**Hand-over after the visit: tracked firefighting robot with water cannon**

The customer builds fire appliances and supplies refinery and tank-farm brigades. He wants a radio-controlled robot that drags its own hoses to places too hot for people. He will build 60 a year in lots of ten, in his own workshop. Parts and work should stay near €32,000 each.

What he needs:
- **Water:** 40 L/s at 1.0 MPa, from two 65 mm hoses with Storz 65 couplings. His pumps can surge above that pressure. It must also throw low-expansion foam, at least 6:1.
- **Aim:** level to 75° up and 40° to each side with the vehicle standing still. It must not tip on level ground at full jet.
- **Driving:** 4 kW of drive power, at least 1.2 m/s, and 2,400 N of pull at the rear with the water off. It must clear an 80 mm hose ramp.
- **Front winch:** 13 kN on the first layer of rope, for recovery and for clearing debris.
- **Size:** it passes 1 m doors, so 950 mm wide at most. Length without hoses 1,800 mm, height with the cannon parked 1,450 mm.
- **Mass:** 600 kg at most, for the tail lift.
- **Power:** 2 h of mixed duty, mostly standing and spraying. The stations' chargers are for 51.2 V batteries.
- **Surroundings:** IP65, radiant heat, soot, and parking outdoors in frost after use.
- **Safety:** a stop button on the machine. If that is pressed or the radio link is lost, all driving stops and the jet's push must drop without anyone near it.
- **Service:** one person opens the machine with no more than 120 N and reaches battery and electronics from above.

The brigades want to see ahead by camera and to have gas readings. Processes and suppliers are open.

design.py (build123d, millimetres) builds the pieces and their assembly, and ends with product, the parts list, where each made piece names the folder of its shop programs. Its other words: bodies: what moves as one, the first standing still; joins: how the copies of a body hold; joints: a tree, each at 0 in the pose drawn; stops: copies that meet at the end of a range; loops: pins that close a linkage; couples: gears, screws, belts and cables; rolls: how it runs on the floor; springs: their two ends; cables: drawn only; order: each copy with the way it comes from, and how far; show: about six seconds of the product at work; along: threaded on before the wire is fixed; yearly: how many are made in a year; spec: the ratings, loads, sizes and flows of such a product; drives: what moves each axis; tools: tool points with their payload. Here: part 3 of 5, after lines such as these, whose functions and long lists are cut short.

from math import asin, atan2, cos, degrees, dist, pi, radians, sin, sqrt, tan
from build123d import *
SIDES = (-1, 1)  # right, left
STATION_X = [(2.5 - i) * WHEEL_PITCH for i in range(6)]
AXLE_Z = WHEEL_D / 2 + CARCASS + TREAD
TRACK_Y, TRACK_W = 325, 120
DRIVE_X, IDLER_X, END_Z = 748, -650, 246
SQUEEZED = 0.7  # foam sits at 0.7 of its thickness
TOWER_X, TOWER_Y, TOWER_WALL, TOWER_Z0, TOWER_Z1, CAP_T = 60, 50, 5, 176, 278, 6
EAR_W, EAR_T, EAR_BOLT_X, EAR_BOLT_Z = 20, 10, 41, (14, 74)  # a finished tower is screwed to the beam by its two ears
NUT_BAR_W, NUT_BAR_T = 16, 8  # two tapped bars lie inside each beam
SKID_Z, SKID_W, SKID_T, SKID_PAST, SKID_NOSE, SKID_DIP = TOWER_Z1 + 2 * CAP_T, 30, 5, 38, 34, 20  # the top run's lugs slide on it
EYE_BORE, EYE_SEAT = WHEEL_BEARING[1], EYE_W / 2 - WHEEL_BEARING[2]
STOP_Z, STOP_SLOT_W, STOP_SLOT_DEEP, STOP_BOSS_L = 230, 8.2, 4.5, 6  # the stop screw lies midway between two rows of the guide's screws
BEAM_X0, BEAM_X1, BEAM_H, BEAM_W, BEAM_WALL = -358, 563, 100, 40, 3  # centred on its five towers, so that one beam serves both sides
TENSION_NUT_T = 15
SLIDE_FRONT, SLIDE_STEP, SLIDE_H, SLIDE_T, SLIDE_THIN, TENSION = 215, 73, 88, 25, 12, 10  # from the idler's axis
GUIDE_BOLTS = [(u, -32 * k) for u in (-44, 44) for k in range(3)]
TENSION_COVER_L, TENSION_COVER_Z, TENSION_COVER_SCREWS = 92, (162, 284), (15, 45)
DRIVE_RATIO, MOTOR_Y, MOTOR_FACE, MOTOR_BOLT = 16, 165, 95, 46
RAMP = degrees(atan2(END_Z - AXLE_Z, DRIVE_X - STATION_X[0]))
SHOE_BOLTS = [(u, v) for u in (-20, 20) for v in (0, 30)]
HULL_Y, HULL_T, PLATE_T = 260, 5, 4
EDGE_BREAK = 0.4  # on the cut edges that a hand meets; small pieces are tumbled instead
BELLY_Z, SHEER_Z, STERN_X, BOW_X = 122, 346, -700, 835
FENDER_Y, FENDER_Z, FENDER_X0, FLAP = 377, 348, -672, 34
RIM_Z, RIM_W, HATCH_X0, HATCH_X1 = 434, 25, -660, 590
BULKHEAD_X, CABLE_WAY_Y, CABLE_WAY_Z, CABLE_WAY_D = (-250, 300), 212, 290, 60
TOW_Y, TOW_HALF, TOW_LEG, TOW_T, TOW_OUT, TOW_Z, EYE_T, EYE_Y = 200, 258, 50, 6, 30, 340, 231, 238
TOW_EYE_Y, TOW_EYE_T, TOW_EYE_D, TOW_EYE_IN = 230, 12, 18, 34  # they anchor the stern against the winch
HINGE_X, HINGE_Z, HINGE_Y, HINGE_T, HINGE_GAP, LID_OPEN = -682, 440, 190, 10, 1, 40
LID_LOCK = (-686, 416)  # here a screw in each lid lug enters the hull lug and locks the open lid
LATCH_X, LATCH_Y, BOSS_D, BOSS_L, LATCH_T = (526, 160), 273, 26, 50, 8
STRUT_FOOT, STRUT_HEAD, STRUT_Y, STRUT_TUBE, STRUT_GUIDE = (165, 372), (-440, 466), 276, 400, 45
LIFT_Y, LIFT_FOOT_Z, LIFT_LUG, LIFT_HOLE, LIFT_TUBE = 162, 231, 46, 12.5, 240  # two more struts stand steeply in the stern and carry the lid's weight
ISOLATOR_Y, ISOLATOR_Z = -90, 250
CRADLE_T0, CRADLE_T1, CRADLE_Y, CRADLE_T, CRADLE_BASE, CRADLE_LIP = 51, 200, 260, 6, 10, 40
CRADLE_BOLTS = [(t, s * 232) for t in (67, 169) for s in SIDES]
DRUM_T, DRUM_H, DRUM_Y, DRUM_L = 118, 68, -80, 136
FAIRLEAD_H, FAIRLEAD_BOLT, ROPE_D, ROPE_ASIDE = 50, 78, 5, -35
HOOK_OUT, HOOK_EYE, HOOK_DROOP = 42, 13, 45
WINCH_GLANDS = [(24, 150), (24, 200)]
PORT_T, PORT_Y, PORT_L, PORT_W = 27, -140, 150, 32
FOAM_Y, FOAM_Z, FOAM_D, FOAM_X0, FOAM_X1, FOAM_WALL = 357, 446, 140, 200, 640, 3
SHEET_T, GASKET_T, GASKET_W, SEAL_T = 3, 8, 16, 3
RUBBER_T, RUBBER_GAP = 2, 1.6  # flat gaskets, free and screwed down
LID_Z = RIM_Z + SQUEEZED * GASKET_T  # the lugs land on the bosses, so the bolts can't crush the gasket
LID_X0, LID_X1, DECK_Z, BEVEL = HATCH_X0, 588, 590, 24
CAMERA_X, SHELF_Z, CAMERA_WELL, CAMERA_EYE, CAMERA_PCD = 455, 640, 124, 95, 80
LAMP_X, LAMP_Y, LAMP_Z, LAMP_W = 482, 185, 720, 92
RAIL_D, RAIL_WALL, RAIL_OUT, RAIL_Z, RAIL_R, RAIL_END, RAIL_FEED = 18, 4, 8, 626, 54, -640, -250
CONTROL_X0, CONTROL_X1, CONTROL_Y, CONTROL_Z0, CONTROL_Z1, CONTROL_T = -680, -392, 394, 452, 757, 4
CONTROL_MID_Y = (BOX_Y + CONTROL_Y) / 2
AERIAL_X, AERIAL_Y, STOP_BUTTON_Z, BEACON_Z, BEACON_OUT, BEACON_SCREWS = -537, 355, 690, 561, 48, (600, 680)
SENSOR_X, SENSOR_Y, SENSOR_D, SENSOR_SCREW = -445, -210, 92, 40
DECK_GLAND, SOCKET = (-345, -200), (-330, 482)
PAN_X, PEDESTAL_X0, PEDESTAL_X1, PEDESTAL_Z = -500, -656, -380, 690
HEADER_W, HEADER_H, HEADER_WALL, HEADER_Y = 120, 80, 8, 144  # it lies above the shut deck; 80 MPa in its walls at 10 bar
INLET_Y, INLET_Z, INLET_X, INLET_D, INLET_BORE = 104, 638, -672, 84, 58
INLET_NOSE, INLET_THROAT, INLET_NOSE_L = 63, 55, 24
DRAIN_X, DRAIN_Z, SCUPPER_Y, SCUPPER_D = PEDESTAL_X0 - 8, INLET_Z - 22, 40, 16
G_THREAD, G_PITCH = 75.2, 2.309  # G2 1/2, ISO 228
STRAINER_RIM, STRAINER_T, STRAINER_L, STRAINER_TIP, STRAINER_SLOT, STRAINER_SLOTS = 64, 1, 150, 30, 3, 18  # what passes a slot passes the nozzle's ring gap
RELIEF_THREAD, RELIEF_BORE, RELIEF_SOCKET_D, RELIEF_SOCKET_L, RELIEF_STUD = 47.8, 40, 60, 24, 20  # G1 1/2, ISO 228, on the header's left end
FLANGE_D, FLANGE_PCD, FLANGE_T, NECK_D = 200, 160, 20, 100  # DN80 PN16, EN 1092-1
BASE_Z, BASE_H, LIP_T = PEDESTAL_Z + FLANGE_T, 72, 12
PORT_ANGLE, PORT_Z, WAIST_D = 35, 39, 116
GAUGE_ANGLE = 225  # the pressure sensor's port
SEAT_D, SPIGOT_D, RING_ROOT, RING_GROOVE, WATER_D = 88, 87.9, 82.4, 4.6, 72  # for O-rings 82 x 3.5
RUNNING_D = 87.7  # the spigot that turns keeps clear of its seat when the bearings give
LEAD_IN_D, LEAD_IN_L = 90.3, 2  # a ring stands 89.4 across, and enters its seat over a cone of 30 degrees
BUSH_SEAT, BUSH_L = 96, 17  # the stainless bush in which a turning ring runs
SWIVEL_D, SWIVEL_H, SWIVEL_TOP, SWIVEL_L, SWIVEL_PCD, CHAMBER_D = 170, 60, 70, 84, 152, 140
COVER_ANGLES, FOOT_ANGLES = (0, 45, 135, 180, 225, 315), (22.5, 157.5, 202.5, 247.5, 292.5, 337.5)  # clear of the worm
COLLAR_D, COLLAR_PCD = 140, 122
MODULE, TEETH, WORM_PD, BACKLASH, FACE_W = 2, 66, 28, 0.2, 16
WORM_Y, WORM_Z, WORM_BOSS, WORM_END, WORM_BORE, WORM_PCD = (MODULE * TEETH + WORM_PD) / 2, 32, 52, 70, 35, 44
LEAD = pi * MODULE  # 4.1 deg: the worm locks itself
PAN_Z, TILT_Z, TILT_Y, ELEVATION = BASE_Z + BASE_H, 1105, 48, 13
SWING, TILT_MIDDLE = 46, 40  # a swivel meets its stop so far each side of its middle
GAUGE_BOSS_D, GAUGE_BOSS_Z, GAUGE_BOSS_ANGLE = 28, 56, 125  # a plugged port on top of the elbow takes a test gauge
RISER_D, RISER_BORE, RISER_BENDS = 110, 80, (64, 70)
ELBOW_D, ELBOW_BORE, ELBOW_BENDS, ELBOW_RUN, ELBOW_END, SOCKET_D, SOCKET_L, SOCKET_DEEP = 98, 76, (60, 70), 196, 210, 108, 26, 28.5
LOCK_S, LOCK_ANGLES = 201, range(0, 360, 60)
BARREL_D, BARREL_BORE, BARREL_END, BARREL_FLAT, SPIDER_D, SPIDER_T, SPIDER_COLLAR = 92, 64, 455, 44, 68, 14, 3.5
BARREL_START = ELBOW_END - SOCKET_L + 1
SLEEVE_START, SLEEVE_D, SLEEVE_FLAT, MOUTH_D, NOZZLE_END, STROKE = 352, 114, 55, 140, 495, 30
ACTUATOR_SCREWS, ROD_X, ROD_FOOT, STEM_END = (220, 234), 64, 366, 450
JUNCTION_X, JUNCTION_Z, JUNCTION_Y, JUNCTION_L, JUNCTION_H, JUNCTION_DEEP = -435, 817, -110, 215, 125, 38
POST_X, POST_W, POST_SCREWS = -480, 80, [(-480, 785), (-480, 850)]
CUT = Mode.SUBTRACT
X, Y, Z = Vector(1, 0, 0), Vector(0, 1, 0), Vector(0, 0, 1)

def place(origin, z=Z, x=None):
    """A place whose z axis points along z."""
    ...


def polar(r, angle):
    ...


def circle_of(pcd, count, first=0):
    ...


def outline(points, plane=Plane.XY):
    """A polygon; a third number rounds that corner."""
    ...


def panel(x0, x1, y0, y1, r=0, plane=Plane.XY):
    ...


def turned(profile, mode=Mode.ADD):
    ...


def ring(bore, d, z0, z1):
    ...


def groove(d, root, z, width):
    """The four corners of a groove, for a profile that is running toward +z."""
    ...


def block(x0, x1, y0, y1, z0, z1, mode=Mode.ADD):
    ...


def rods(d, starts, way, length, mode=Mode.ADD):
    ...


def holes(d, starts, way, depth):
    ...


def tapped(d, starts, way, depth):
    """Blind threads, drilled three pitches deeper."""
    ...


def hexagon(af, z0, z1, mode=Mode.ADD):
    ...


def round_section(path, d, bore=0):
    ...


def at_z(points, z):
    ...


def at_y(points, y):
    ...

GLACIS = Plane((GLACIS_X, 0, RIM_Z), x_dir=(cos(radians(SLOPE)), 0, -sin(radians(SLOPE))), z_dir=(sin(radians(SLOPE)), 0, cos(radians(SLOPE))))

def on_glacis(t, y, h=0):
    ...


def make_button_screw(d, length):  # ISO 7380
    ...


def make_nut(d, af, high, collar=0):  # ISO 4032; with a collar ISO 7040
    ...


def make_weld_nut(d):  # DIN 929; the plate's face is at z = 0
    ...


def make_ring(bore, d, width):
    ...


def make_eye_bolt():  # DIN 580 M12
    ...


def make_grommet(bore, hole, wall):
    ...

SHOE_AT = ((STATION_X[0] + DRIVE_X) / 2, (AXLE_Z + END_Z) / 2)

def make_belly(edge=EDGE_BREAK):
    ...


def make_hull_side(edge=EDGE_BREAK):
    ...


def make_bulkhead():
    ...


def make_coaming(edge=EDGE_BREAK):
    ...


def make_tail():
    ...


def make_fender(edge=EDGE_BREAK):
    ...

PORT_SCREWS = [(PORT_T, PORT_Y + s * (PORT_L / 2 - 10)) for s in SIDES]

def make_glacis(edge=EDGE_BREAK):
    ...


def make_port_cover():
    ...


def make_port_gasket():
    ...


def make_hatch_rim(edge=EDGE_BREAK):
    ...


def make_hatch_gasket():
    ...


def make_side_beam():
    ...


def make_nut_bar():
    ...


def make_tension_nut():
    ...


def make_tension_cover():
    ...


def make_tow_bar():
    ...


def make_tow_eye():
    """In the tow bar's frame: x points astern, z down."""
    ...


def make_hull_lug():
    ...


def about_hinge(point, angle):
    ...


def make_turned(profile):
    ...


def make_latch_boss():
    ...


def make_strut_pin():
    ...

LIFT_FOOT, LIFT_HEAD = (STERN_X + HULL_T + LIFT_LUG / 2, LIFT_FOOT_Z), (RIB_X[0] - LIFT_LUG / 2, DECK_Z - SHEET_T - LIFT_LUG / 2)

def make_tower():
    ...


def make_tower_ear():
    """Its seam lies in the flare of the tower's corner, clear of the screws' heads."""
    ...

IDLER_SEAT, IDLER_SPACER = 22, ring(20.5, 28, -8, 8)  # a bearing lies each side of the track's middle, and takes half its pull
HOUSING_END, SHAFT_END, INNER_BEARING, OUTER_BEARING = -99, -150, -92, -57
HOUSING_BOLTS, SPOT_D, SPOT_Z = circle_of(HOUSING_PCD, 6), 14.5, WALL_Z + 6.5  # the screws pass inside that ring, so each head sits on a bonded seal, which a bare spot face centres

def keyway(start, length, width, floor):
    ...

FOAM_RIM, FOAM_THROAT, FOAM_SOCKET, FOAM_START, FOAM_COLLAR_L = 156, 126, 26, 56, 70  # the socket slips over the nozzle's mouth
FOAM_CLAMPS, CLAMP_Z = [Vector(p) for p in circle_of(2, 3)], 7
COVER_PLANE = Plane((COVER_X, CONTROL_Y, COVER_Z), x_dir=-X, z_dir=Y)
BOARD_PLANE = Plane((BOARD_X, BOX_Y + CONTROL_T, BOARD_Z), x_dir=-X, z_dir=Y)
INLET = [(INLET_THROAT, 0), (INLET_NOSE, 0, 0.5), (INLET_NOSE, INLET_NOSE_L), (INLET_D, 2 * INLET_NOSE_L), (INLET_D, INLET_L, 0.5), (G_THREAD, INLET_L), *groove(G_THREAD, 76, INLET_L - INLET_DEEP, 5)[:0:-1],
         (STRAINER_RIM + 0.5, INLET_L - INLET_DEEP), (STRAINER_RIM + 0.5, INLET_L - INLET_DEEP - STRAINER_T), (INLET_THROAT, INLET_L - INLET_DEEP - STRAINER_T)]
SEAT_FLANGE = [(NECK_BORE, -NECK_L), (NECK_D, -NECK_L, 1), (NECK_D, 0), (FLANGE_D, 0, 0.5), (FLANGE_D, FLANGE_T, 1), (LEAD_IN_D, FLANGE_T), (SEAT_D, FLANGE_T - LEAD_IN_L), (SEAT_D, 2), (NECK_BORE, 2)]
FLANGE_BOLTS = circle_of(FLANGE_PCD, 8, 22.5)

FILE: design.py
def make_relief_valve():
    """Shut; its outlet faces +x."""
    outlet = [(0, 0, 44)]
    with BuildPart() as valve:
        turned([(0, 16), (RELIEF_BORE, 16), (RELIEF_BORE, -RELIEF_STUD), (RELIEF_THREAD, -RELIEF_STUD, 1.5), (RELIEF_THREAD, 14), (66, 14, 2), (66, 74, 2), (48, 74), (48, 100, 3), (0, 100)])
        hexagon(55, 0, 14)
        hexagon(19, 100, 108)
        rods(RELIEF_BORE + 8, outlet, X, 38)
        holes(RELIEF_BORE, outlet, X, 38)
    return valve.part


def make_inlet_strainer():
    """A slotted cone that points downstream; the coupling's gasket holds its rim."""
    mouth, t = INLET_THROAT - 1, STRAINER_T
    with BuildPart() as strainer:
        turned([(0, -STRAINER_L), (STRAINER_TIP, -STRAINER_L), (mouth, -t), (STRAINER_RIM, -t), (STRAINER_RIM, 0), (mouth - 2 * t, 0), (STRAINER_TIP - 2 * t, t - STRAINER_L), (0, t - STRAINER_L)])
        with Locations((0, 0, -STRAINER_L / 2)), PolarLocations(STRAINER_TIP / 3, STRAINER_SLOTS):
            Box(mouth / 2, STRAINER_SLOT, STRAINER_L - 12, align=(Align.MIN, Align.CENTER, Align.CENTER), mode=CUT)
    return strainer.part


DRAIN_L = PAN_X - HEADER_W / 2 - DRAIN_X


def make_drain():  # the check valves would keep the monitor full, and frost would burst it
    with BuildPart() as drain:
        turned(ring(RAIL_D - 2 * RAIL_WALL, RAIL_D, -DRAIN_L, 0))
        holes(14, [(0, 0, 0)], -Z, 14)
        holes(12.5, [(0, 0, 0)], -Z, 18.5)
    return drain.part


def make_inlet():
    return make_turned(INLET)


def make_seat_flange():
    with BuildPart() as flange:
        turned(SEAT_FLANGE)
        holes(16, at_z(FLANGE_BOLTS, 0), Z, FLANGE_T)
    return flange.part


def make_inlet_coupling():  # Storz 65, with a check valve
    with BuildPart() as coupling:
        turned([(58, -24), (G_THREAD, -24, 1.5), (G_THREAD, 0), (92, 0), (92, 22), (86, 24), (86, 30), (108, 34), (108, 56, 2), (58, 56)])
        rods(10, at_z(circle_of(106, 4, 45), 34), Z, 20)
    return coupling.part


def make_hose_coupling():
    with BuildPart() as coupling:
        turned([(58, 0), (108, 0, 2), (108, 18), (88, 22), (88, 44), (66, 44), (66, 100, 2), (58, 100)])
        rods(10, at_z(circle_of(106, 4), 2), Z, 16)
    return coupling.part


def make_hose_binding():
    return make_ring(72, 80, 50)


def make_hose():
    """The end of the supply hose, drooping from its coupling."""
    with BuildPart() as hose:
        with BuildLine(Plane.YZ) as path:
            Line((0, 0), (0, 60))
            JernArc((0, 60), (0, 1), 110, 60)
        sweep(round_section(path.wire(), 72, 66), path.wire())
    return hose.part


# ================================================================ monitor: one swivel serves pan and tilt; z runs from its fixed face to its moving flange
MONITOR_BASE = [(WATER_D, -12), (SPIGOT_D, -12, 1), *groove(SPIGOT_D, RING_ROOT, -8, RING_GROOVE), (SPIGOT_D, 0), (FLANGE_D, 0, 0.5), (FLANGE_D, LIP_T, 0.5), (WAIST_D, LIP_T), (WAIST_D, BASE_H - LIP_T), (SWIVEL_D, BASE_H - LIP_T, 0.5),
                (SWIVEL_D, BASE_H, 0.5), (BUSH_SEAT, BASE_H, 1), (BUSH_SEAT, BASE_H - BUSH_L), (WATER_D, BASE_H - BUSH_L)]
PORT_WAY, GAUGE_WAY = Vector(*polar(1, PORT_ANGLE)), Vector(*polar(1, GAUGE_ANGLE))
LOWER_BEARING, UPPER_BEARING, SWIVEL_BEARING = 7, 51, (90, 115, 13, 1.5)  # 61818
SPINDLE_NECK, WEATHER_Z, WEATHER_W, WEATHER_ROOT = 97, 66, 2.5, 100.3  # an O-ring 97 x 2 in the cover runs on the neck and keeps spray off the bearings
SPINDLE = [(WATER_D, -16), (RUNNING_D, -16, 1), *groove(RUNNING_D, RING_ROOT, -11, RING_GROOVE), (RUNNING_D, 0), (90, 1), *groove(90, 86.5, LOWER_BEARING - 3.15, 3.15), (90, UPPER_BEARING + 13), (SPINDLE_NECK, UPPER_BEARING + 13, 0.8),
           (SPINDLE_NECK, SWIVEL_L - LIP_T), (COLLAR_D, SWIVEL_L - LIP_T, 0.5), (COLLAR_D, SWIVEL_L, 0.5), (SPIGOT_D, SWIVEL_L), *groove(SPIGOT_D, RING_ROOT, SWIVEL_L + 3, RING_GROOVE), (SPIGOT_D, SWIVEL_L + 11, 1), (WATER_D, SWIVEL_L + 11)]
SWIVEL_SEAT, HOUSING_SEAT, SWIVEL_LIP, COVER_BORE = 114.97, 115, 108, 97.5  # N7 in the cover; H7 in the housing, where the bearing floats
# A dog on the worm wheel runs in a notch of the cover's skirt, so neither motor nor handwheel passes the range; 60 MPa on its flank at the drive's peak
SKIRT_BORE, SKIRT_D, SKIRT_Z, DOG_D, DOG_W, DOG_TOP, DOG_FILLET = 116, 132, 42.5, 126, 20, UPPER_BEARING - 1, 6.5
SWIVEL_COVER = [(SWIVEL_SEAT, UPPER_BEARING + 0.5), (SKIRT_BORE, UPPER_BEARING), (SKIRT_BORE, SKIRT_Z), (SKIRT_D, SKIRT_Z, 0.5), (SKIRT_D, UPPER_BEARING),
                (CHAMBER_D - 0.06, UPPER_BEARING, 0.5), (CHAMBER_D - 0.06, SWIVEL_H), (SWIVEL_D - 1, SWIVEL_H), (SWIVEL_D - 1, SWIVEL_TOP, 2), (COVER_BORE, SWIVEL_TOP, 0.3),
                *groove(COVER_BORE, WEATHER_ROOT, WEATHER_Z, WEATHER_W)[::-1], (COVER_BORE, UPPER_BEARING + 13.5), (SWIVEL_LIP, UPPER_BEARING + 13.5), (SWIVEL_LIP, UPPER_BEARING + 13), (SWIVEL_SEAT, UPPER_BEARING + 13)]
# The bush's rim enters the housing's bore below the lower bearing, and so centres the housing on the seal's seat. What passes the ring leaves by the rim's holes and the housing's slot
BUSH_RIM, BUSH_FLOOR, GALLERY_D, WEEP_D, WEEP_Z, WEEP_SLOT = LOWER_BEARING - 0.2, 2, 112, 3, 3.6, (6, 3)
WEEP_WAYS = [Vector(p) for p in circle_of(2, 4)]
SEAL_BUSH = [(SEAT_D, 0.5 - BUSH_L), (BUSH_SEAT - 0.04, 0.5 - BUSH_L, 0.5), (BUSH_SEAT - 0.04, 0), (GALLERY_D, 0), (GALLERY_D, WEEP_SLOT[1]), (HOUSING_SEAT - 0.1, WEEP_SLOT[1]), (HOUSING_SEAT - 0.1, BUSH_RIM, 0.5),
             (SWIVEL_LIP, BUSH_RIM), (SWIVEL_LIP - 4, BUSH_FLOOR), (92, BUSH_FLOOR), (SEAT_D, -3)]
WHEEL_BORE, WHEEL_HUB, WHEEL_TIP, THROAT_R = 90.1, 97.5, MODULE * (TEETH + 3), WORM_PD / 2 - MODULE  # the bore slides over the lower bearing's seat
RIM_LOW, RIM_HIGH = WORM_Z - FACE_W / 2, WORM_Z + FACE_W / 2
WHEEL_BLANK = [(WHEEL_BORE, LOWER_BEARING + 13, 0.5), (WHEEL_HUB, LOWER_BEARING + 13), (WHEEL_HUB, RIM_LOW), (WHEEL_TIP, RIM_LOW), (WHEEL_TIP, RIM_HIGH), (DOG_D, RIM_HIGH), (DOG_D, DOG_TOP),
               (SPINDLE_NECK, DOG_TOP), (SPINDLE_NECK, UPPER_BEARING), (WHEEL_BORE, UPPER_BEARING, 0.5)]
SWIVEL_KEY, KEY_FLOOR, KEY_TOP = (LOWER_BEARING + 16, 25), 41.5, 47.8
WORM_HALF, WORM_SEAT, WORM_TIP, WORM_FLAT = 22, 50, 105, 5
WORM_BLANK = [(0, -WORM_SEAT - 11), (15, -WORM_SEAT - 11, 0.5), (15, -WORM_SEAT), (20, -WORM_SEAT), (20, -WORM_HALF), (WORM_PD + 2 * MODULE, -WORM_HALF, 2), (WORM_PD + 2 * MODULE, WORM_HALF, 2), (20, WORM_HALF), (20, WORM_SEAT), (15, WORM_SEAT),
              (15, WORM_SEAT + 12, 0.5), (12, WORM_SEAT + 12), (12, WORM_TIP, 0.5), (0, WORM_TIP)]
GREASE_WAY, GREASE_Z = 5, -WORM_HALF - 6  # grease passes from the cap, through the worm, to the thread
# The cap's spigot ends short of its bearing. The gap is measured, and filled with shims of 0.1 to 0.9 that leave 0.05 to 0.15 of end float
SHIM_T, WORM_FLOAT = 0.5, 0.05
CAP_SPIGOT = WORM_END - WORM_SEAT - 11 - SHIM_T - WORM_FLOAT
WORM_CAP = [(6, -6), (29, -6), (29, -CAP_SPIGOT), (WORM_BORE - 0.05, -CAP_SPIGOT, 0.5), (WORM_BORE - 0.05, 0), (WORM_BOSS, 0), (WORM_BOSS, 6, 1), (6, 6)]
WORM_SCREWS = circle_of(WORM_PCD, 3, 270)
COVER_BOLTS, FOOT_BOLTS, COLLAR_BOLTS = [polar(SWIVEL_PCD / 2, a) for a in COVER_ANGLES], [polar(SWIVEL_PCD / 2, a) for a in FOOT_ANGLES], circle_of(COLLAR_PCD, 6)
COVER_SINK, COLLAR_SINK = 9, 6.5
GREASE_VENT = place((0, -SWIVEL_D / 2, WORM_Z), -Y)  # across from the worm, air and spent grease leave the chamber


def worm_end(s):
    """On that end of the worm's boss: z points out, y toward the wheel."""
    return place((s * WORM_END, WORM_Y, WORM_Z), s * X, s * Z)


def make_monitor_base():
    with BuildPart() as base:
        turned(MONITOR_BASE)
        holes(18, at_z(FLANGE_BOLTS, 0), Z, LIP_T)
        holes(6.6, at_z(FOOT_BOLTS, BASE_H), -Z, LIP_T)
        for way in (PORT_WAY, GAUGE_WAY):
            holes(16, [(0, 0, PORT_Z)], way, WAIST_D)
    return base.part


def make_seal_bush():
    with BuildPart() as bush:
        turned(SEAL_BUSH)
        for way in WEEP_WAYS:
            holes(WEEP_D, [(0, 0, WEEP_Z)], way, HOUSING_SEAT)
    return bush.part


def make_pressure_sensor():
    with BuildPart() as sensor:
        turned([(0, -12), (16, -12, 1), (16, 0), (20, 0), (20, 50, 2), (0, 50)])
        hexagon(22, 0, 10)
    return sensor.part


def housing_body(stock=0):
    """The casting's outside, parted at the worm's axis; stock lies on the faces that are machined."""
    draft = 2 * tan(radians(1.2))
    with BuildPart() as body:
        turned([(0, -stock), (SWIVEL_D - draft * (WORM_Z + stock), -stock), (SWIVEL_D, WORM_Z), (SWIVEL_D - draft * (SWIVEL_H + stock - WORM_Z), SWIVEL_H + stock), (0, SWIVEL_H + stock)])
        add(place((0, WORM_Y, WORM_Z), X) * make_turned([(0, -WORM_END - 1.5 * stock), (WORM_BOSS, -WORM_END - stock), (WORM_BOSS, WORM_END + stock), (0, WORM_END + 1.5 * stock)]))
    return body.part

def make_swivel_housing():
    with BuildPart() as housing:
        add(housing_body())
        turned([(0, 0), (HOUSING_SEAT + 1, 0), (HOUSING_SEAT, 0.5), (HOUSING_SEAT, LOWER_BEARING + 13), (CHAMBER_D, LOWER_BEARING + 13), (CHAMBER_D, SWIVEL_H), (0, SWIVEL_H)], CUT)
        block(-WEEP_SLOT[0] / 2, WEEP_SLOT[0] / 2, 0, SWIVEL_D, 0, WEEP_SLOT[1], CUT)
        holes(WORM_BORE, [(-WORM_END, WORM_Y, WORM_Z)], X, 2 * WORM_END)
        holes(6.6, at_z(COVER_BOLTS, 0), Z, SWIVEL_H)
        holes(11, at_z(COVER_BOLTS, 0), Z, COVER_SINK)
        tapped(6, at_z(FOOT_BOLTS, 0), Z, 15)
        holes(8, [(0, 0, WORM_Z)], -Y, SWIVEL_D)
        for s in SIDES:
            tapped(4, [(worm_end(s) * Pos(*p)).position for p in WORM_SCREWS], -s * X, 12)
    return housing.part


def dog_notch():
    """What the dog sweeps, about -y."""
    side = [Vector(DOG_W / 2, -r).rotate(Axis.Z, SWING) for r in (0, SKIRT_D)]
    with BuildSketch(Plane.XY.offset(SKIRT_Z)) as notch:
        Circle(SKIRT_D / 2 + 8)
        Circle(SKIRT_BORE / 2 - 8, mode=CUT)
        add(outline([(s * p.X, p.Y) for s in SIDES for p in side[::-s]]), mode=Mode.INTERSECT)
        fillet(notch.vertices(), DOG_FILLET)
    return notch.sketch


def make_swivel_cover():
    with BuildPart() as cover:
        turned(SWIVEL_COVER)
        extrude(dog_notch(), UPPER_BEARING - SKIRT_Z, dir=Z, mode=CUT)
        holes(6, at_z(COVER_BOLTS, SWIVEL_H), Z, SWIVEL_TOP - SWIVEL_H)
    return cover.part


def make_spindle():
    with BuildPart() as spindle:
        turned(SPINDLE)
        holes(6.6, at_z(COLLAR_BOLTS, SWIVEL_L - LIP_T), Z, LIP_T)
        holes(11, at_z(COLLAR_BOLTS, SWIVEL_L - LIP_T), Z, COLLAR_SINK)
        extrude(keyway(*SWIVEL_KEY, 6, KEY_FLOOR), 5, dir=X, mode=CUT)
    return spindle.part


WORM_ROOT, FLANK = WORM_PD - 2.5 * MODULE, tan(radians(20))
WORM_GAP = LEAD / 2 - 2.5 * MODULE * FLANK  # the groove's width at its root
PITCH_R, ROOT_ARC = MODULE * TEETH / 2, WORM_PD / 2 + 1.25 * MODULE  # the wheel's root wraps the worm, at the tip clearance


def wheel_root(h):
    """The root's radius, h above the worm's axis."""
    return WORM_Y - sqrt(ROOT_ARC ** 2 - h ** 2)


def flank_point(h, way, level):
    """Radius, and angle from the tooth's middle, where the thread's section h above the worm's axis touches the wheel; level: how far that point of the thread runs from the wheel's axis."""
    r, lead = dist((h, level), (0, WORM_Y)), LEAD / (2 * pi)
    along = way * (LEAD / 4 - BACKLASH / 2 + (r - WORM_PD / 2) * FLANK) + lead * asin(h / r)
    touch = (level - PITCH_R) / (way * FLANK * (WORM_Y - level) / r - lead * h / r ** 2)
    return dist((touch, level), (0, 0)), degrees(atan2(touch, level) - (touch - along) / PITCH_R)


def flank_points(h, way):
    """Foot, middle and tip of a flank; it runs on down to the root."""
    foot, tip = wheel_root(h), WHEEL_TIP / 2 - 0.3
    for _ in range(6):
        foot -= flank_point(h, way, foot)[0] - wheel_root(h)
    return [flank_point(h, way, level) for level in (foot, (foot + tip) / 2, tip)]


def gear_section(h):
    """What the thread leaves of the wheel as the two roll; a tooth is centred on +y at the worm's height."""
    step = 360 / TEETH
    rising, falling = (flank_points(h, way)[::-way] for way in SIDES)
    floor = [falling[-1], (rising[0][0], rising[0][1] + step)]
    return Wire([Edge.make_spline([Vector(*polar(r, 90 + k * step + angle), WORM_Z + h) for r, angle in run], parameters=list(range(len(run))))
                 for k in range(TEETH) for run in (rising, [rising[-1], falling[0]], falling, floor)])


def hub_section():
    """The hub with its dog, which points along -y."""
    with BuildSketch() as section:
        Circle(WHEEL_HUB / 2)
        Rectangle(DOG_W, sqrt(DOG_D ** 2 - DOG_W ** 2) / 2, align=(Align.CENTER, Align.MAX))
        fillet([v for v in section.vertices() if -WHEEL_HUB / 2 < v.Y < -1], DOG_FILLET)
    return section.sketch


def make_worm_wheel():
    """Throated: the teeth wrap the worm and bear on it along lines, with 250 MPa at the rated torque (ISO 14521)."""
    with BuildPart() as wheel:
        add(Solid.make_loft([gear_section(k * FACE_W / 4) for k in range(-2, 3)]))
        with BuildSketch(Plane.XZ):
            add(panel(WHEEL_TIP / 2, WORM_Y, RIM_LOW - 1, RIM_HIGH + 1))
            with Locations((WORM_Y, WORM_Z)):
                Circle(THROAT_R)
        revolve(axis=Axis.Z, mode=CUT)
        low = LOWER_BEARING + 13
        extrude(Pos(0, 0, RIM_HIGH) * hub_section(), DOG_TOP - RIM_HIGH, dir=Z)
        turned([(0, low), (WHEEL_HUB, low), (WHEEL_HUB, WORM_Z), (SPINDLE_NECK, WORM_Z), (SPINDLE_NECK, UPPER_BEARING), (0, UPPER_BEARING)])
        turned([(0, low), (WHEEL_BORE + 1, low), (WHEEL_BORE, low + 0.5), (WHEEL_BORE, UPPER_BEARING - 0.5), (WHEEL_BORE + 1, UPPER_BEARING), (0, UPPER_BEARING)], CUT)
        block(0, KEY_TOP, -3, 3, 0, SWIVEL_H, CUT)
    return wheel.part


def make_worm():
    """One right-hand start; its groove crosses z = 0 on the +x side."""
    root, top = WORM_ROOT / 2, WORM_PD / 2 + MODULE + 0.5
    wide = WORM_GAP / 2 + (top - root) * FLANK
    with BuildPart() as turn:
        sweep(outline([(root, -WORM_GAP / 2), (top, -wide), (top, wide), (root, WORM_GAP / 2)], Plane.XZ), Edge.make_helix(LEAD, LEAD, WORM_PD / 2), is_frenet=True)
    with BuildPart() as worm:
        turned(WORM_BLANK)
        for k in range(-4, 4):
            add(turn.part.moved(Pos(0, 0, k * LEAD)), mode=CUT)
        block(WORM_FLAT, 10, -10, 10, WORM_TIP - 25, WORM_TIP, CUT)
        holes(GREASE_WAY, [(0, 0, GREASE_Z + 2)], -Z, WORM_SEAT)
        holes(3, [(0, 0, GREASE_Z)], X, WORM_PD)
    return worm.part


def make_worm_cap():
    with BuildPart() as cap:
        turned(WORM_CAP)
        holes(4.5, at_z(WORM_SCREWS, 0), Z, 6)
    return cap.part


GEARMOTOR_AXIS, GEARMOTOR_TOP, GEARMOTOR_BACK = 55, 190, 86
HANDWHEEL_Z, HANDWHEEL_D, HANDWHEEL_HUB, HANDWHEEL_RIM, HANDWHEEL_SCREW = WORM_END + GEARMOTOR_BACK + 6, 90, 22, 12, 6


def make_gearmotor():
    """z is the worm's axis, y the motor's."""
    with BuildPart() as motor:
        turned([(0, -9), (WORM_BORE - 0.05, -9), (WORM_BORE - 0.05, 0), (WORM_BOSS, 0), (WORM_BOSS, 24), (0, 24)])
        extrude(panel(-32, 32, -32, 70, 12, Plane.XY.offset(24)), GEARMOTOR_BACK - 24, dir=Z)
        rods(44, [(-36, 0, GEARMOTOR_AXIS)], X, 72)
        rods(68, [(0, 70, GEARMOTOR_AXIS)], Y, 14)
        rods(60, [(0, 84, GEARMOTOR_AXIS)], Y, GEARMOTOR_TOP - 84)
        rods(62, [(0, GEARMOTOR_TOP, GEARMOTOR_AXIS)], -Y, 6)
        extrude(panel(-34, 34, -34, 70, 14, Plane.XY.offset(GEARMOTOR_BACK)), 6, dir=-Z)
        rods(7, [(s * 24, v, GEARMOTOR_BACK) for s in SIDES for v in (-24, 60)], Z, 2.5)
        turned([(0, -9), (29, -9), (29, -6), (24.4, -6), (24.4, 30), (34.4, 30), (34.4, 42), (12.2, 42), (12.2, GEARMOTOR_BACK), (0, GEARMOTOR_BACK)], CUT)
        holes(4.5, at_z(WORM_SCREWS, 0), Z, 20)
        holes(8, at_z(WORM_SCREWS, 20), Z, 70)
    return motor.part


def make_gearmotor_output():
    with BuildPart() as sleeve:
        turned([(12.03, WORM_END - 4), (24, WORM_END - 4), (24, WORM_END + 30.2), (34, WORM_END + 30.2), (34, WORM_END + 41.8), (0, WORM_END + 41.8), (0, WORM_TIP + 1), (12.03, WORM_TIP + 1)])
        block(WORM_FLAT + 0.02, 8, -5, 5, WORM_TIP - 24, WORM_TIP + 2)
        end = HANDWHEEL_Z + HANDWHEEL_HUB
        turned([(0, WORM_TIP + 2), (12, WORM_TIP + 2), (12, end, 0.5), (0, end)])
        block(WORM_FLAT, 8, -8, 8, HANDWHEEL_Z, end, CUT)
    return sleeve.part


def make_handwheel():
    half, rim_r, rim_z = HANDWHEEL_RIM / 2, (HANDWHEEL_D - HANDWHEEL_RIM) / 2, HANDWHEEL_HUB - 5
    with BuildPart() as wheel:
        turned([(0, 0), (26, 0, 1), (26, HANDWHEEL_HUB, 1), (0, HANDWHEEL_HUB)])
        for way in circle_of(2, 3, 60):
            rods(7, [Vector(way) * 8 + rim_z * Z], way, rim_r - 8)
        revolve(panel(rim_r - half, rim_r + half, rim_z - half, rim_z + half, half - 1, Plane.XZ), Axis.Z)
        with BuildSketch():
            Circle(6.02)
            with Locations((WORM_FLAT + 0.02, 0)):
                Rectangle(2, 12, align=(Align.MIN, Align.CENTER), mode=CUT)
        extrude(amount=HANDWHEEL_HUB, mode=CUT)
        holes(6, [(0, 0, HANDWHEEL_SCREW)], X, 13)
    return wheel.part


def s_bend(start, heading, first, r1, second, r2, way, end):
    """A pipe's centre line: straight, round the centre first, across, back round the centre second, and on to end. way is 1 if it turns left first."""
    gap = Vector(*second) - Vector(*first)
    across = degrees(atan2(gap.Y, gap.X)) + way * degrees(asin((r1 + r2) / gap.length))
    on = lambda centre, r, course, side: Vector(*centre) + Vector(*polar(r, course - side * 90))
    last = end[2]
    turn1, turn2 = (way * (across - heading)) % 360, (way * (across - last)) % 360
    a, b, c, d = on(first, r1, heading, way), on(first, r1, across, way), on(second, r2, across, -way), on(second, r2, last, -way)
    return Wire([Edge.make_line(start, a), Edge.make_three_point_arc(a, on(first, r1, heading + way * turn1 / 2, way), b), Edge.make_line(b, c),
                 Edge.make_three_point_arc(c, on(second, r2, across - way * turn2 / 2, -way), d), Edge.make_line(d, end[:2])])


RISER_H = TILT_Z - PAN_Z - SWIVEL_L
ELBOW_Y = TILT_Y - SWIVEL_L


def riser_path(past=0):
    """The riser lies in its own x-y plane: x is to the robot's left, y is up."""
    r1, r2 = RISER_BENDS
    return s_bend((0, -past), 90, (r1, LIP_T + 2), r1, (TILT_Y + 8, RISER_H - r2), r2, -1, (TILT_Y - past, RISER_H, 180))


def elbow_path(past=0):
    """The elbow lies in its own x-y plane: y is the tilt axis, x the jet."""
    r1, r2 = ELBOW_BENDS
    return s_bend((0, ELBOW_Y + past), -90, (r1, ELBOW_Y - LIP_T), r1, (ELBOW_RUN, -r2), r2, 1, (ELBOW_END + past, 0, 0))


# the pipes' ends: z points into the pipe
RISER_ENDS, ELBOW_ENDS = (place((0, 0, 0), Y), place((TILT_Y, RISER_H, 0), X, Z)), (place((0, ELBOW_Y, 0), -Y), place((ELBOW_END, 0, 0), -X))
RISER_SCREWS = [(TILT_Y, RISER_H - v, u) for u, v in FOOT_BOLTS]
RISER_TAPS, ELBOW_TAPS = at_y(circle_of(COLLAR_PCD, 6, 30), 0), at_y(circle_of(COLLAR_PCD, 6, -TILT_MIDDLE), ELBOW_Y)
GAUGE_BOSS = Vector(ELBOW_RUN, -ELBOW_BENDS[1]) + Vector(polar(ELBOW_BENDS[1], GAUGE_BOSS_ANGLE))
SPIGOT_L, FLANGE_BACK, CAST_R = 12, 4, 4
RELIEF_D, RELIEF_L = 91, 14  # the socket is wider where the lock screws break in, so that the ring passes them untouched
LOCK_HOLES = [Vector(0, -sin(radians(angle)), cos(radians(angle))) for angle in LOCK_ANGLES]


def flange(d, t, pipe):
    """Its back is a cone, for draft."""
    return make_turned([(0, 0), (d, 0), (d, t), (pipe - 8, t + FLANGE_BACK), (0, t + FLANGE_BACK)])


def ring_seat(depth, start=0):
    """The room that a spigot and its O-ring take, with the lead-in."""
    return make_turned([(0, start), (LEAD_IN_D, start), (SEAT_D, start + LEAD_IN_L), (SEAT_D, depth), (0, depth)])


def riser_body():
    with BuildPart() as seat:
        add(flange(SWIVEL_D, LIP_T + 0.5, RISER_D))
        extrude(outline([(0, 53), (90, 50), (90, 90), (-90, 90), (-90, 50)]), 30, both=True, mode=CUT)
    with BuildPart() as body:
        sweep(round_section(riser_path(), RISER_D), riser_path())
        add([RISER_ENDS[0] * flange(COLLAR_D, LIP_T, RISER_D), RISER_ENDS[1] * seat.part])
        fillet(body.edges(Select.NEW).filter_by(GeomType.BSPLINE), CAST_R)
    return body.part


def make_riser():
    with BuildPart() as riser:
        add(riser_body())
        chamfer(riser.faces().filter_by(Plane.YZ).edges(), EDGE_BREAK)
        sweep(round_section(riser_path(1), RISER_BORE), riser_path(1), mode=CUT)
        add(RISER_ENDS[0] * ring_seat(SPIGOT_L), mode=CUT)
        add(RISER_ENDS[1] * make_turned([(0, 0), (BUSH_SEAT + 2, 0), (BUSH_SEAT, 1), (BUSH_SEAT, BUSH_L), (0, BUSH_L)]), mode=CUT)
        holes(6, RISER_TAPS, Y, LIP_T + FLANGE_BACK)
        holes(6.6, RISER_SCREWS, X, LIP_T)
        holes(12, [Vector(p) + LIP_T * X for p in RISER_SCREWS], X, FLANGE_BACK)
    return riser.part


def elbow_body():
    with BuildPart() as body:
        sweep(round_section(elbow_path(), ELBOW_D), elbow_path())
        add([ELBOW_ENDS[0] * flange(COLLAR_D, LIP_T, ELBOW_D), ELBOW_ENDS[1] * flange(SOCKET_D, SOCKET_L + 2, ELBOW_D)])
        fillet(body.edges(Select.NEW).filter_by(GeomType.BSPLINE), CAST_R)
        add(Pos(GAUGE_BOSS) * make_turned([(0, 0), (GAUGE_BOSS_D + 6, 0), (GAUGE_BOSS_D, GAUGE_BOSS_Z), (0, GAUGE_BOSS_Z)]))
        fillet(body.edges(Select.NEW).filter_by(GeomType.BSPLINE), CAST_R)
    return body.part


def make_elbow():
    with BuildPart() as elbow:
        add(elbow_body())
        sweep(round_section(elbow_path(1), ELBOW_BORE), elbow_path(1), mode=CUT)
        add([ELBOW_ENDS[0] * ring_seat(SPIGOT_L), ELBOW_ENDS[1] * ring_seat(SOCKET_DEEP, RELIEF_L)], mode=CUT)
        holes(RELIEF_D, [(ELBOW_END, 0, 0)], -X, RELIEF_L)
        holes(6, ELBOW_TAPS, -Y, LIP_T + FLANGE_BACK)
        holes(14, [GAUGE_BOSS], Z, GAUGE_BOSS_Z)
        for way in LOCK_HOLES:
            holes(8, [(LOCK_S, 0, 0)], way, SOCKET_D)
    return elbow.part


# ---------------------------------------------------------------- nozzle: z runs along the jet from the tilt axis, x is up
LOCK_ROOT, SLEEVE_RING, SLEEVE_SEAT = 82, 402, 316
BARREL = [(SPIDER_D, BARREL_START, 0.5), (SPIGOT_D, BARREL_START, 1), *groove(SPIGOT_D, RING_ROOT, BARREL_START + 3, RING_GROOVE), *groove(SPIGOT_D, LOCK_ROOT, LOCK_S - 4.1, 8.2)[:3], (RELIEF_D - 0.1, LOCK_S + 4.1, 1),
          (RELIEF_D - 0.1, SLEEVE_SEAT - 2), (BARREL_D - 0.1, SLEEVE_SEAT), *groove(BARREL_D - 0.1, 86.4, SLEEVE_RING, RING_GROOVE), (BARREL_D - 0.1, BARREL_END, 1), (82, BARREL_END), (BARREL_BORE, BARREL_END - 9),
          (BARREL_BORE, BARREL_START + SPIDER_T + 0.5), (SPIDER_D, BARREL_START + SPIDER_T + 0.5)]
CATCH_S = NOZZLE_END - FOAM_SOCKET + CLAMP_Z  # the foam barrel's three screws lock in this groove
# the sleeve goes on from the barrel's rear, so only the cone at its mouth passes the ring
SLEEVE = [(BARREL_D, SLEEVE_START, 1), (SLEEVE_D, SLEEVE_START, 3), (SLEEVE_D, 402), (MOUTH_D, 438), *groove(MOUTH_D, MOUTH_D - 5, CATCH_S - 3.25, 6.5), (MOUTH_D, NOZZLE_END, 3), (122, NOZZLE_END, 1), (120, NOZZLE_END - 12),
          (BARREL_D + 3, NOZZLE_END - 17), (BARREL_D, NOZZLE_END - 20)]
# the press fit centres the spider; its collar lies between barrel and elbow and carries the baffle's 5 kN
SPIDER = [(12.2, -SPIDER_COLLAR), (87, -SPIDER_COLLAR, 0.5), (87, 0), (SPIDER_D + 0.09, 0), (SPIDER_D + 0.09, SPIDER_T, 0.5), (12.2, SPIDER_T)]
STEM_NUT, STEM_THREAD = BARREL_START - SPIDER_COLLAR, 18
STEM = [(0, STEM_NUT - STEM_THREAD), (12, STEM_NUT - STEM_THREAD, 1.2), (12, BARREL_START + SPIDER_T), (20, BARREL_START + SPIDER_T, 1), (20, STEM_END, 0.5), (0, STEM_END)]
# the ring gap narrows to 4 at the barrel's lip: 1010 mm2, which pass 40 L/s at 1 MPa
BAFFLE = [(9, STEM_END), (48, STEM_END), (78, STEM_END + 8.5), (78, STEM_END + 20, 1), (30, STEM_END + 20), (26, STEM_END + 24), (9, STEM_END + 24)]
BARREL_PAD, SLEEVE_PAD = (LOCK_S, 312), (SLEEVE_START, ROD_FOOT + 12)


def make_barrel():
    with BuildPart() as barrel:
        turned(BARREL)
        block(BARREL_FLAT, BARREL_D, -30, 30, *BARREL_PAD, CUT)
        tapped(5, [(BARREL_FLAT, 0, s) for s in ACTUATOR_SCREWS], -X, 7)
    return barrel.part


def make_sleeve():
    with BuildPart() as sleeve:
        turned(SLEEVE)
        block(SLEEVE_FLAT, SLEEVE_D, -30, 30, *SLEEVE_PAD, CUT)
        holes(5, [(0, 0, ROD_FOOT)], X, SLEEVE_D)
    return sleeve.part


def make_spider():
    with BuildPart() as spider:
        turned(SPIDER)
        with BuildSketch(Plane.XY.offset(-SPIDER_COLLAR)) as windows:
            Circle(BARREL_BORE / 2 - 1)
            Circle(11, mode=CUT)
            with PolarLocations(0, 3):
                Rectangle(SPIDER_D, 6, align=(Align.MIN, Align.CENTER), mode=CUT)
            fillet(windows.vertices(), 3.5)
        extrude(amount=SPIDER_COLLAR + SPIDER_T, mode=CUT)
    return spider.part


def make_stem():
    with BuildPart() as stem:
        turned(STEM)
        tapped(8, [(0, 0, STEM_END)], -Z, 20)
    return stem.part


def make_baffle():
    return make_turned(BAFFLE)


ACTUATOR_MOTOR = (96, 104, 262)


def make_actuator():
    with BuildPart() as case:
        block(BARREL_FLAT, BARREL_FLAT + 6, -12, 12, ELBOW_END + 3, BARREL_PAD[1] - 2)
        extrude(panel(BARREL_FLAT + 3, ACTUATOR_MOTOR[0] + 20, 242, 284, 10, Plane.XZ), 18, both=True)
        rods(28, [(ROD_X, 0, 270)], Z, 48)
        rods(36, [(ACTUATOR_MOTOR[0], 0, ACTUATOR_MOTOR[2])], Y, ACTUATOR_MOTOR[1])
        holes(12.2, [(ROD_X, 0, 250)], Z, 70)
        holes(5.5, [(BARREL_FLAT, 0, s) for s in ACTUATOR_SCREWS], X, 6)
    return case.part


def make_actuator_rod():
    with BuildPart() as rod:
        rods(12, [(ROD_X, 0, ROD_FOOT)], -Z, 80)
        block(SLEEVE_FLAT, SLEEVE_FLAT + 18, -9, 9, ROD_FOOT - 9, ROD_FOOT + 9)
        holes(5.5, [(SLEEVE_FLAT, 0, ROD_FOOT)], X, 18)
    return rod.part


SIEVE_L, VALVE_COIL, VALVE_L = 52, 64, 113


def make_spray_strainer():
    """z runs out from the monitor's base; its gauze thimble keeps grit from the valve and the misting nozzles."""
    with BuildPart() as strainer:
        turned([(10, -12), (16, -12, 1), (16, 0), (21, 12), (21, SIEVE_L), (10, SIEVE_L)])
        hexagon(22, 0, 14)
        holes(10, [(0, 0, 0)], Z, SIEVE_L)
        holes(16, [(0, 0, SIEVE_L)], -Z, 14)
    return strainer.part


def make_valve():
    """z runs out from the strainer, x is up."""
    with BuildPart() as valve:
        turned([(0, -12), (16, -12, 1), (16, 0), (18, 12), (18, VALVE_L), (0, VALVE_L)])
        for z in (0, VALVE_COIL + 26):
            hexagon(22, z, z + 14)
        extrude(panel(-16, 22, VALVE_COIL - 24, VALVE_COIL + 24, 5, Plane.XZ), 18, both=True)
        rods(26, [(20, 0, VALVE_COIL)], X, 24)
        rods(12, [(20, 0, VALVE_COIL)], X, 78)
        block(40, 50, -8, 8, VALVE_COIL - 8, VALVE_COIL + 8)
        holes(10, [(0, 0, -12)], Z, VALVE_L + 12)
    return valve.part


def make_valve_coil():
    with BuildPart() as coil:
        extrude(panel(-21, 21, VALVE_COIL - 21, VALVE_COIL + 21, 10, Plane.YZ.offset(44)), 46, dir=X)
        block(54, 82, -14, 14, VALVE_COIL, VALVE_COIL + 40)
        holes(12, [(44, 0, VALVE_COIL)], X, 46)
        block(40, 50, -8, 8, VALVE_COIL - 8, VALVE_COIL + 8, CUT)
    return coil.part


# the junction box: x is forward, y up, z out of its lid; glands as (end, height)
JUNCTION_GLANDS = [(1, 46), (1, 18), (1, -10), (1, -40), (-1, -20), (-1, 15)]
JUNCTION_SCREWS = [(u * (JUNCTION_L / 2 - 9), v * (JUNCTION_H / 2 - 9)) for u in (-1, 0, 1) for v in SIDES]


def junction_face(inset=0):
    return panel(inset - JUNCTION_L / 2, JUNCTION_L / 2 - inset, inset - JUNCTION_H / 2, JUNCTION_H / 2 - inset, 12)


def make_junction_box():
    with BuildPart() as box:
        extrude(junction_face(), JUNCTION_DEEP, dir=Z)
        extrude(Pos(0, 0, 8) * junction_face(6), JUNCTION_DEEP, dir=Z, mode=CUT)
        block(-60, 60, -10, 10, 8, 24)
        rods(12, at_z(JUNCTION_SCREWS, 8), Z, JUNCTION_DEEP - 8)
        holes(4, at_z(JUNCTION_SCREWS, JUNCTION_DEEP), -Z, 12)
        for s, v in JUNCTION_GLANDS:
            holes(16, [(s * JUNCTION_L / 2, v, JUNCTION_DEEP / 2 + 2)], -s * X, 12)
        holes(6, [(x - JUNCTION_X, z - JUNCTION_Z, 0) for x, z in POST_SCREWS], Z, 8)
    return box.part


def make_junction_lid():
    with BuildPart() as lid:
        extrude(junction_face(), 4, dir=Z)
        chamfer(lid.faces().sort_by(Axis.Z)[-1].edges(), 1.5)
        holes(4.5, at_z(JUNCTION_SCREWS, 0), Z, 4)
    return lid.part


def make_junction_post():
    with BuildPart() as post:
        extrude(outline([(POST_X - POST_W / 2, PEDESTAL_Z), (POST_X + POST_W / 2, PEDESTAL_Z), (POST_X + POST_W / 4, POST_SCREWS[1][1] + 15, 5), (POST_X - POST_W / 4, POST_SCREWS[1][1] + 15, 5)], Plane.XZ), HULL_T, dir=Y)
        holes(6.6, at_y(POST_SCREWS, 0), Y, HULL_T)
    return post.part


# ================================================================ where the copies stand
def outboard(x, s, z, y=TRACK_Y):
    """On side s: z points away from the robot's middle, y is up."""
    return place((x, s * y, z), s * Y, -s * X)


def forward(x, s, z, y=HULL_Y):
    """On side s: z points away from the robot's middle, x is forward."""
    return place((x, s * y, z), s * Y, X)


def up(z):
    return Pos(0, 0, z)


def down(z):
    return place((0, 0, z), -Z, X)


def each(frames, *within):
    return [frame * spot for frame in frames for spot in within]


def spots(points, z=0, way=Z):
    return [place((*p, z), way) for p in points]


HOME = Location()
STATIONS = [(x, s) for s in SIDES for x in STATION_X]
AXLES = [outboard(x, s, AXLE_Z) for x, s in STATIONS]
TOWERS = [place((x, s * TRACK_Y, TOWER_Z0), Z, -s * X) for x, s in STATIONS]
END_STATIONS = [k for k, (x, _) in enumerate(STATIONS, 1) if abs(x) == STATION_X[0]]
MID_STATIONS = [k for k in range(1, 13) if k not in END_STATIONS]
BEAM_STATIONS = [k for k, (x, _) in enumerate(STATIONS, 1) if x != STATION_X[-1]]  # the last tower stands on the tension guide
BEAM_TOWERS = [TOWERS[k - 1] for k in BEAM_STATIONS]
SKID_RAILS = [Pos(0, s * TRACK_Y, SKID_Z) for s in SIDES]
TOWER_TOPS = each(TOWERS, up(TOWER_Z1 - TOWER_Z0))
END_TOPS, MID_TOPS = ([TOWER_TOPS[k - 1] for k in stations] for stations in (END_STATIONS, MID_STATIONS))
DRIVES, IDLERS = ([outboard(x, s, END_Z) for s in SIDES] for x in (DRIVE_X, IDLER_X))
GUIDES = [outboard(STATION_X[-1], s, END_Z, HULL_Y) for s in SIDES]
SHOES = [place((SHOE_AT[0], s * HULL_Y, SHOE_AT[1]), s * Y, -s * Vector(polar(1, RAMP)[0], 0, polar(1, RAMP)[1])) for s in SIDES]
MOTORS = [place((DRIVE_X - MOTOR_FACE, s * MOTOR_Y, END_Z), -X) for s in SIDES]
STOP_BOSSES = each(TOWERS, place((-TOWER_X / 2, 0, STOP_Z - TOWER_Z0), -X))
TENSIONERS = [place((BEAM_X0, s * (HULL_Y + BEAM_W / 2), END_Z), -X, -Y) for s in SIDES]
TENSION_GAP = BEAM_X0 - IDLER_X - SLIDE_FRONT
HINGES = [outboard(HINGE_X, s, HINGE_Z, HINGE_Y - HINGE_T / 2) for s in SIDES]
LID_LOCKS = [outboard(x, s, z, HINGE_Y + 1.5 * HINGE_T + HINGE_GAP) for x, z in (about_hinge(LID_LOCK, -LID_OPEN),) for s in SIDES]  # on the lid lugs' outer faces
LATCHES = [place((x, s * LATCH_Y, LID_Z), Z, s * X) for s in SIDES for x in LATCH_X]
STRUT_WAY = Vector(STRUT_HEAD[0] - STRUT_FOOT[0], 0, STRUT_HEAD[1] - STRUT_FOOT[1]).normalized()
STRUTS = [place((STRUT_FOOT[0], s * STRUT_Y, STRUT_FOOT[1]), Y, STRUT_WAY) for s in SIDES]
STRUT_PINS = [outboard(x, s, z, HULL_Y) for x, z in (STRUT_FOOT, STRUT_HEAD) for s in SIDES]
LIFT_WAY = Vector(LIFT_HEAD[0] - LIFT_FOOT[0], 0, LIFT_HEAD[1] - LIFT_FOOT[1]).normalized()
LIFTS = [place((LIFT_HEAD[0], s * LIFT_Y, LIFT_HEAD[1]), Y, -LIFT_WAY) for s in SIDES]
LIFT_FORKS = [place((x, s * LIFT_Y, z), Z, way) for (x, z), way in ((LIFT_FOOT, X), (LIFT_HEAD, -X)) for s in SIDES]
FORK_HALF = HINGE_T + HINGE_GAP / 2
PINS = HINGES + [outboard(x, s, z, LIFT_Y - FORK_HALF) for x, z in (LIFT_FOOT, LIFT_HEAD) for s in SIDES]
NOSE = Location(GLACIS)
WINCH = place(on_glacis(DRUM_T, DRUM_Y, DRUM_H), Y, -GLACIS.x_dir)
FAIRLEAD = place(on_glacis(CRADLE_T1, DRUM_Y, FAIRLEAD_H), GLACIS.x_dir, Y)
ROPE = FAIRLEAD * Pos(ROPE_ASIDE, 0, 0)
HOOK = ROPE * place((0, 0, HOOK_OUT), X, Y) * Rot(0, 0, 180 + HOOK_DROOP)
EYES = [NOSE * place((EYE_T, s * EYE_Y, 0), Z, Y) for s in SIDES] + [place((STERN_X - TOW_OUT, s * TOW_Y, TOW_Z), Z, X) for s in SIDES]
FOAM = place((FOAM_X0, FOAM_Y, FOAM_Z), X)
ISOLATOR, CHARGE = place((STERN_X, ISOLATOR_Y, ISOLATOR_Z), -X), place((SOCKET[0], HULL_Y, SOCKET[1]), Y)
STOP_BUTTON, AERIAL = place((CONTROL_X0, CONTROL_MID_Y, STOP_BUTTON_Z), -X), Pos(AERIAL_X, AERIAL_Y, CONTROL_Z1)
COVER, BOARD = Location(COVER_PLANE) * up(SQUEEZED * SEAL_T), Location(BOARD_PLANE)
LAMPS = [Pos(LAMP_X, s * LAMP_Y, DECK_Z) for s in SIDES]
CAMERA, SENSOR = Pos(CAMERA_X, 0, SHELF_Z + RUBBER_GAP), Pos(SENSOR_X, SENSOR_Y, DECK_Z)
INLETS = [place((INLET_X, s * INLET_Y, INLET_Z), -X, -Y) for s in SIDES]
DRAIN, RELIEF = place((DRAIN_X, 0, DRAIN_Z), -X), outboard(PAN_X, 1, INLET_Z, HEADER_Y + HEADER_WALL + RELIEF_SOCKET_L)
BASE, PAN, TILT = Pos(PAN_X, 0, BASE_Z), Pos(PAN_X, 0, PAN_Z), place((PAN_X, TILT_Y, TILT_Z), -Y, -X)
SWIVELS, SPINDLES, MOTOR_ENDS = [PAN, TILT], [PAN, TILT * Rot(0, 0, ELEVATION - TILT_MIDDLE)], (-1, 1)
WORMS = [frame * place((0, WORM_Y, WORM_Z), s * X, -Y) * Rot(0, 0, TEETH * turn) for frame, s, turn in zip(SWIVELS, MOTOR_ENDS, (0, ELEVATION - TILT_MIDDLE))]
GEARMOTORS, WORM_CAPS = ([frame * worm_end(way * s) for frame, s in zip(SWIVELS, MOTOR_ENDS)] for way in (1, -1))
JET, JET_UP = (Vector(polar(1, a)[0], 0, polar(1, a)[1]) for a in (ELEVATION, ELEVATION + 90))
ELBOW, NOZZLE = place((PAN_X, 0, TILT_Z), JET_UP, JET), place((PAN_X, 0, TILT_Z), JET, JET_UP)
LOCK_WAYS = [Vector(*polar(1, a)) for a in LOCK_ANGLES]

SIEVE, GAUGE = (place(Vector(PAN_X, 0, BASE_Z + PORT_Z) + WAIST_D / 2 * way, way, Z) for way in (PORT_WAY, GAUGE_WAY))
VALVE = SIEVE * up(SIEVE_L)
JUNCTION = place((JUNCTION_X, JUNCTION_Y, JUNCTION_Z), -Y, X)
GLANDS = [*(NOSE * Pos(*p) for p in WINCH_GLANDS), Pos(*DECK_GLAND, DECK_Z), *(JUNCTION * place((s * JUNCTION_L / 2, v, JUNCTION_DEEP / 2 + 2), s * X) for s, v in JUNCTION_GLANDS)]
IDLER_BEARING, DRIVE_BEARING, WORM_BEARING = (20, 47, 14), (35, 72, 17, 2), (15, 35, 11)
WHEEL_RINGS, IDLER_RINGS = each(AXLES, down(-EYE_SEAT), up(EYE_SEAT)), each(IDLERS, up(-IDLER_SEAT), up(IDLER_SEAT - IDLER_BEARING[2]))
DRIVE_RINGS, WORM_RINGS = each(DRIVES, up(OUTER_BEARING), up(INNER_BEARING)), each(WORMS, up(WORM_SEAT), down(-WORM_SEAT))
HOUSING_SEALS = each(DRIVES, *spots(HOUSING_BOLTS, SPOT_Z))
SWIVEL_RINGS = each(SWIVELS, up(UPPER_BEARING), up(LOWER_BEARING))
O_RINGS = [BASE * up(RING_GROOVE / 2 - 8), *each(SWIVELS, up(RING_GROOVE / 2 - 11), up(SWIVEL_L + 3 + RING_GROOVE / 2)), NOZZLE * up(BARREL_START + 3 + RING_GROOVE / 2)]


def copies(places, piece):
    return [spot * piece for spot in places]


if __name__ == "__main__":
    assembly = Compound(children=[
        HOME * make_belly(),  # Belly-1
        *copies([Pos(0, s * (HULL_Y - HULL_T / 2), 0) for s in SIDES], make_hull_side()),  # Hull side
        *copies(each(GUIDES, *spots(GUIDE_BOLTS, -HULL_T, -Z)) + each(SHOES, *spots(SHOE_BOLTS, -HULL_T, -Z)) + each([NOSE], *spots(CRADLE_BOLTS, -PLATE_T, -Z)), make_weld_nut(10)),  # Weld nut
        *copies([Pos(x, 0, 0) for x in BULKHEAD_X], make_bulkhead()),  # Bulkhead
        *copies([Pos(0, s * (HULL_Y - HULL_T / 2), 0) for s in SIDES], make_coaming()),  # Coaming
        HOME * make_tail(),  # Tail plate-1
        *copies([Pos(0, s * (FENDER_Y + HULL_Y) / 2, 0) for s in SIDES], make_fender()),  # Fender
        HOME * make_glacis(),  # Glacis-1
        NOSE * Pos(PORT_T, PORT_Y) * make_port_gasket(),  # Port gasket-1
        NOSE * Pos(PORT_T, PORT_Y, SQUEEZED * SEAL_T) * make_port_cover(),  # Port cover-1
        *copies(each([NOSE], *spots(PORT_SCREWS, SQUEEZED * SEAL_T + 2)), make_button_screw(4, 10)),  # Port screw
        *copies([place((x + PLATE_T / 2, s * CABLE_WAY_Y, CABLE_WAY_Z), X) for x in BULKHEAD_X for s in SIDES], make_grommet(CABLE_WAY_D - 8, CABLE_WAY_D, PLATE_T)),  # Bulkhead grommet
        up(RIM_Z - PLATE_T) * make_hatch_rim(),  # Hatch rim-1
        up(RIM_Z) * make_hatch_gasket(),  # Hatch gasket-1
        *copies([place((x, s * (HULL_Y + BEAM_W / 2), TOWER_Z0 + BEAM_H / 2), Z, s * X) for s, x in zip(SIDES, (BEAM_X1, BEAM_X0))], make_side_beam()),  # Side beam
        *copies([forward(BEAM_X0, s, TOWER_Z0 + z, HULL_Y + BEAM_W - BEAM_WALL - NUT_BAR_T) for s in SIDES for z in EAR_BOLT_Z], make_nut_bar()),  # Nut bar
        *copies(each(TENSIONERS, Pos(0, TOWER_Z0 - END_Z)), make_tension_nut()),  # Tension plate
        *copies([Pos(BEAM_X0, s * (HULL_Y + BEAM_W + SHEET_T / 2), 0) for s in SIDES], make_tension_cover()),  # Tension cover
        *copies([outboard(BEAM_X0 - TENSION_NUT_T / 2, s, TOWER_Z0 + v, HULL_Y + BEAM_W + SHEET_T) for s in SIDES for v in TENSION_COVER_SCREWS], make_button_screw(5, 10)),  # Tension cover screw
        place((STERN_X, 0, TOW_Z), -Z, -X) * make_tow_bar(),  # Tow bar-1
        *copies([place((STERN_X, s * TOW_EYE_Y, TOW_Z), -Z, -X) for s in SIDES], make_tow_eye()),  # Tow eye
        *copies(EYES, make_eye_bolt()),  # Eye bolt
        *copies(each(EYES[:2], down(-PLATE_T)), make_weld_nut(12)),  # Eye weld nut
        *copies(each(EYES[2:], down(-TOW_T)), make_nut(12, 18, 10.8)),  # Eye nut
        *copies([Pos(0, s * HINGE_Y, 0) for s in SIDES], make_hull_lug()),  # Hull lug
        *copies(each(LATCHES, up(-BOSS_L)), make_latch_boss()),  # Latch boss
        *copies(STRUT_PINS, make_strut_pin()),  # Strut pin
        *copies(TOWERS, make_tower()),  # Tower
        *copies(each(BEAM_TOWERS, *(place((0, (TOWER_Y - EAR_T) / 2, 0), Z, s * X) for s in SIDES)), make_tower_ear()),  # Tower ear
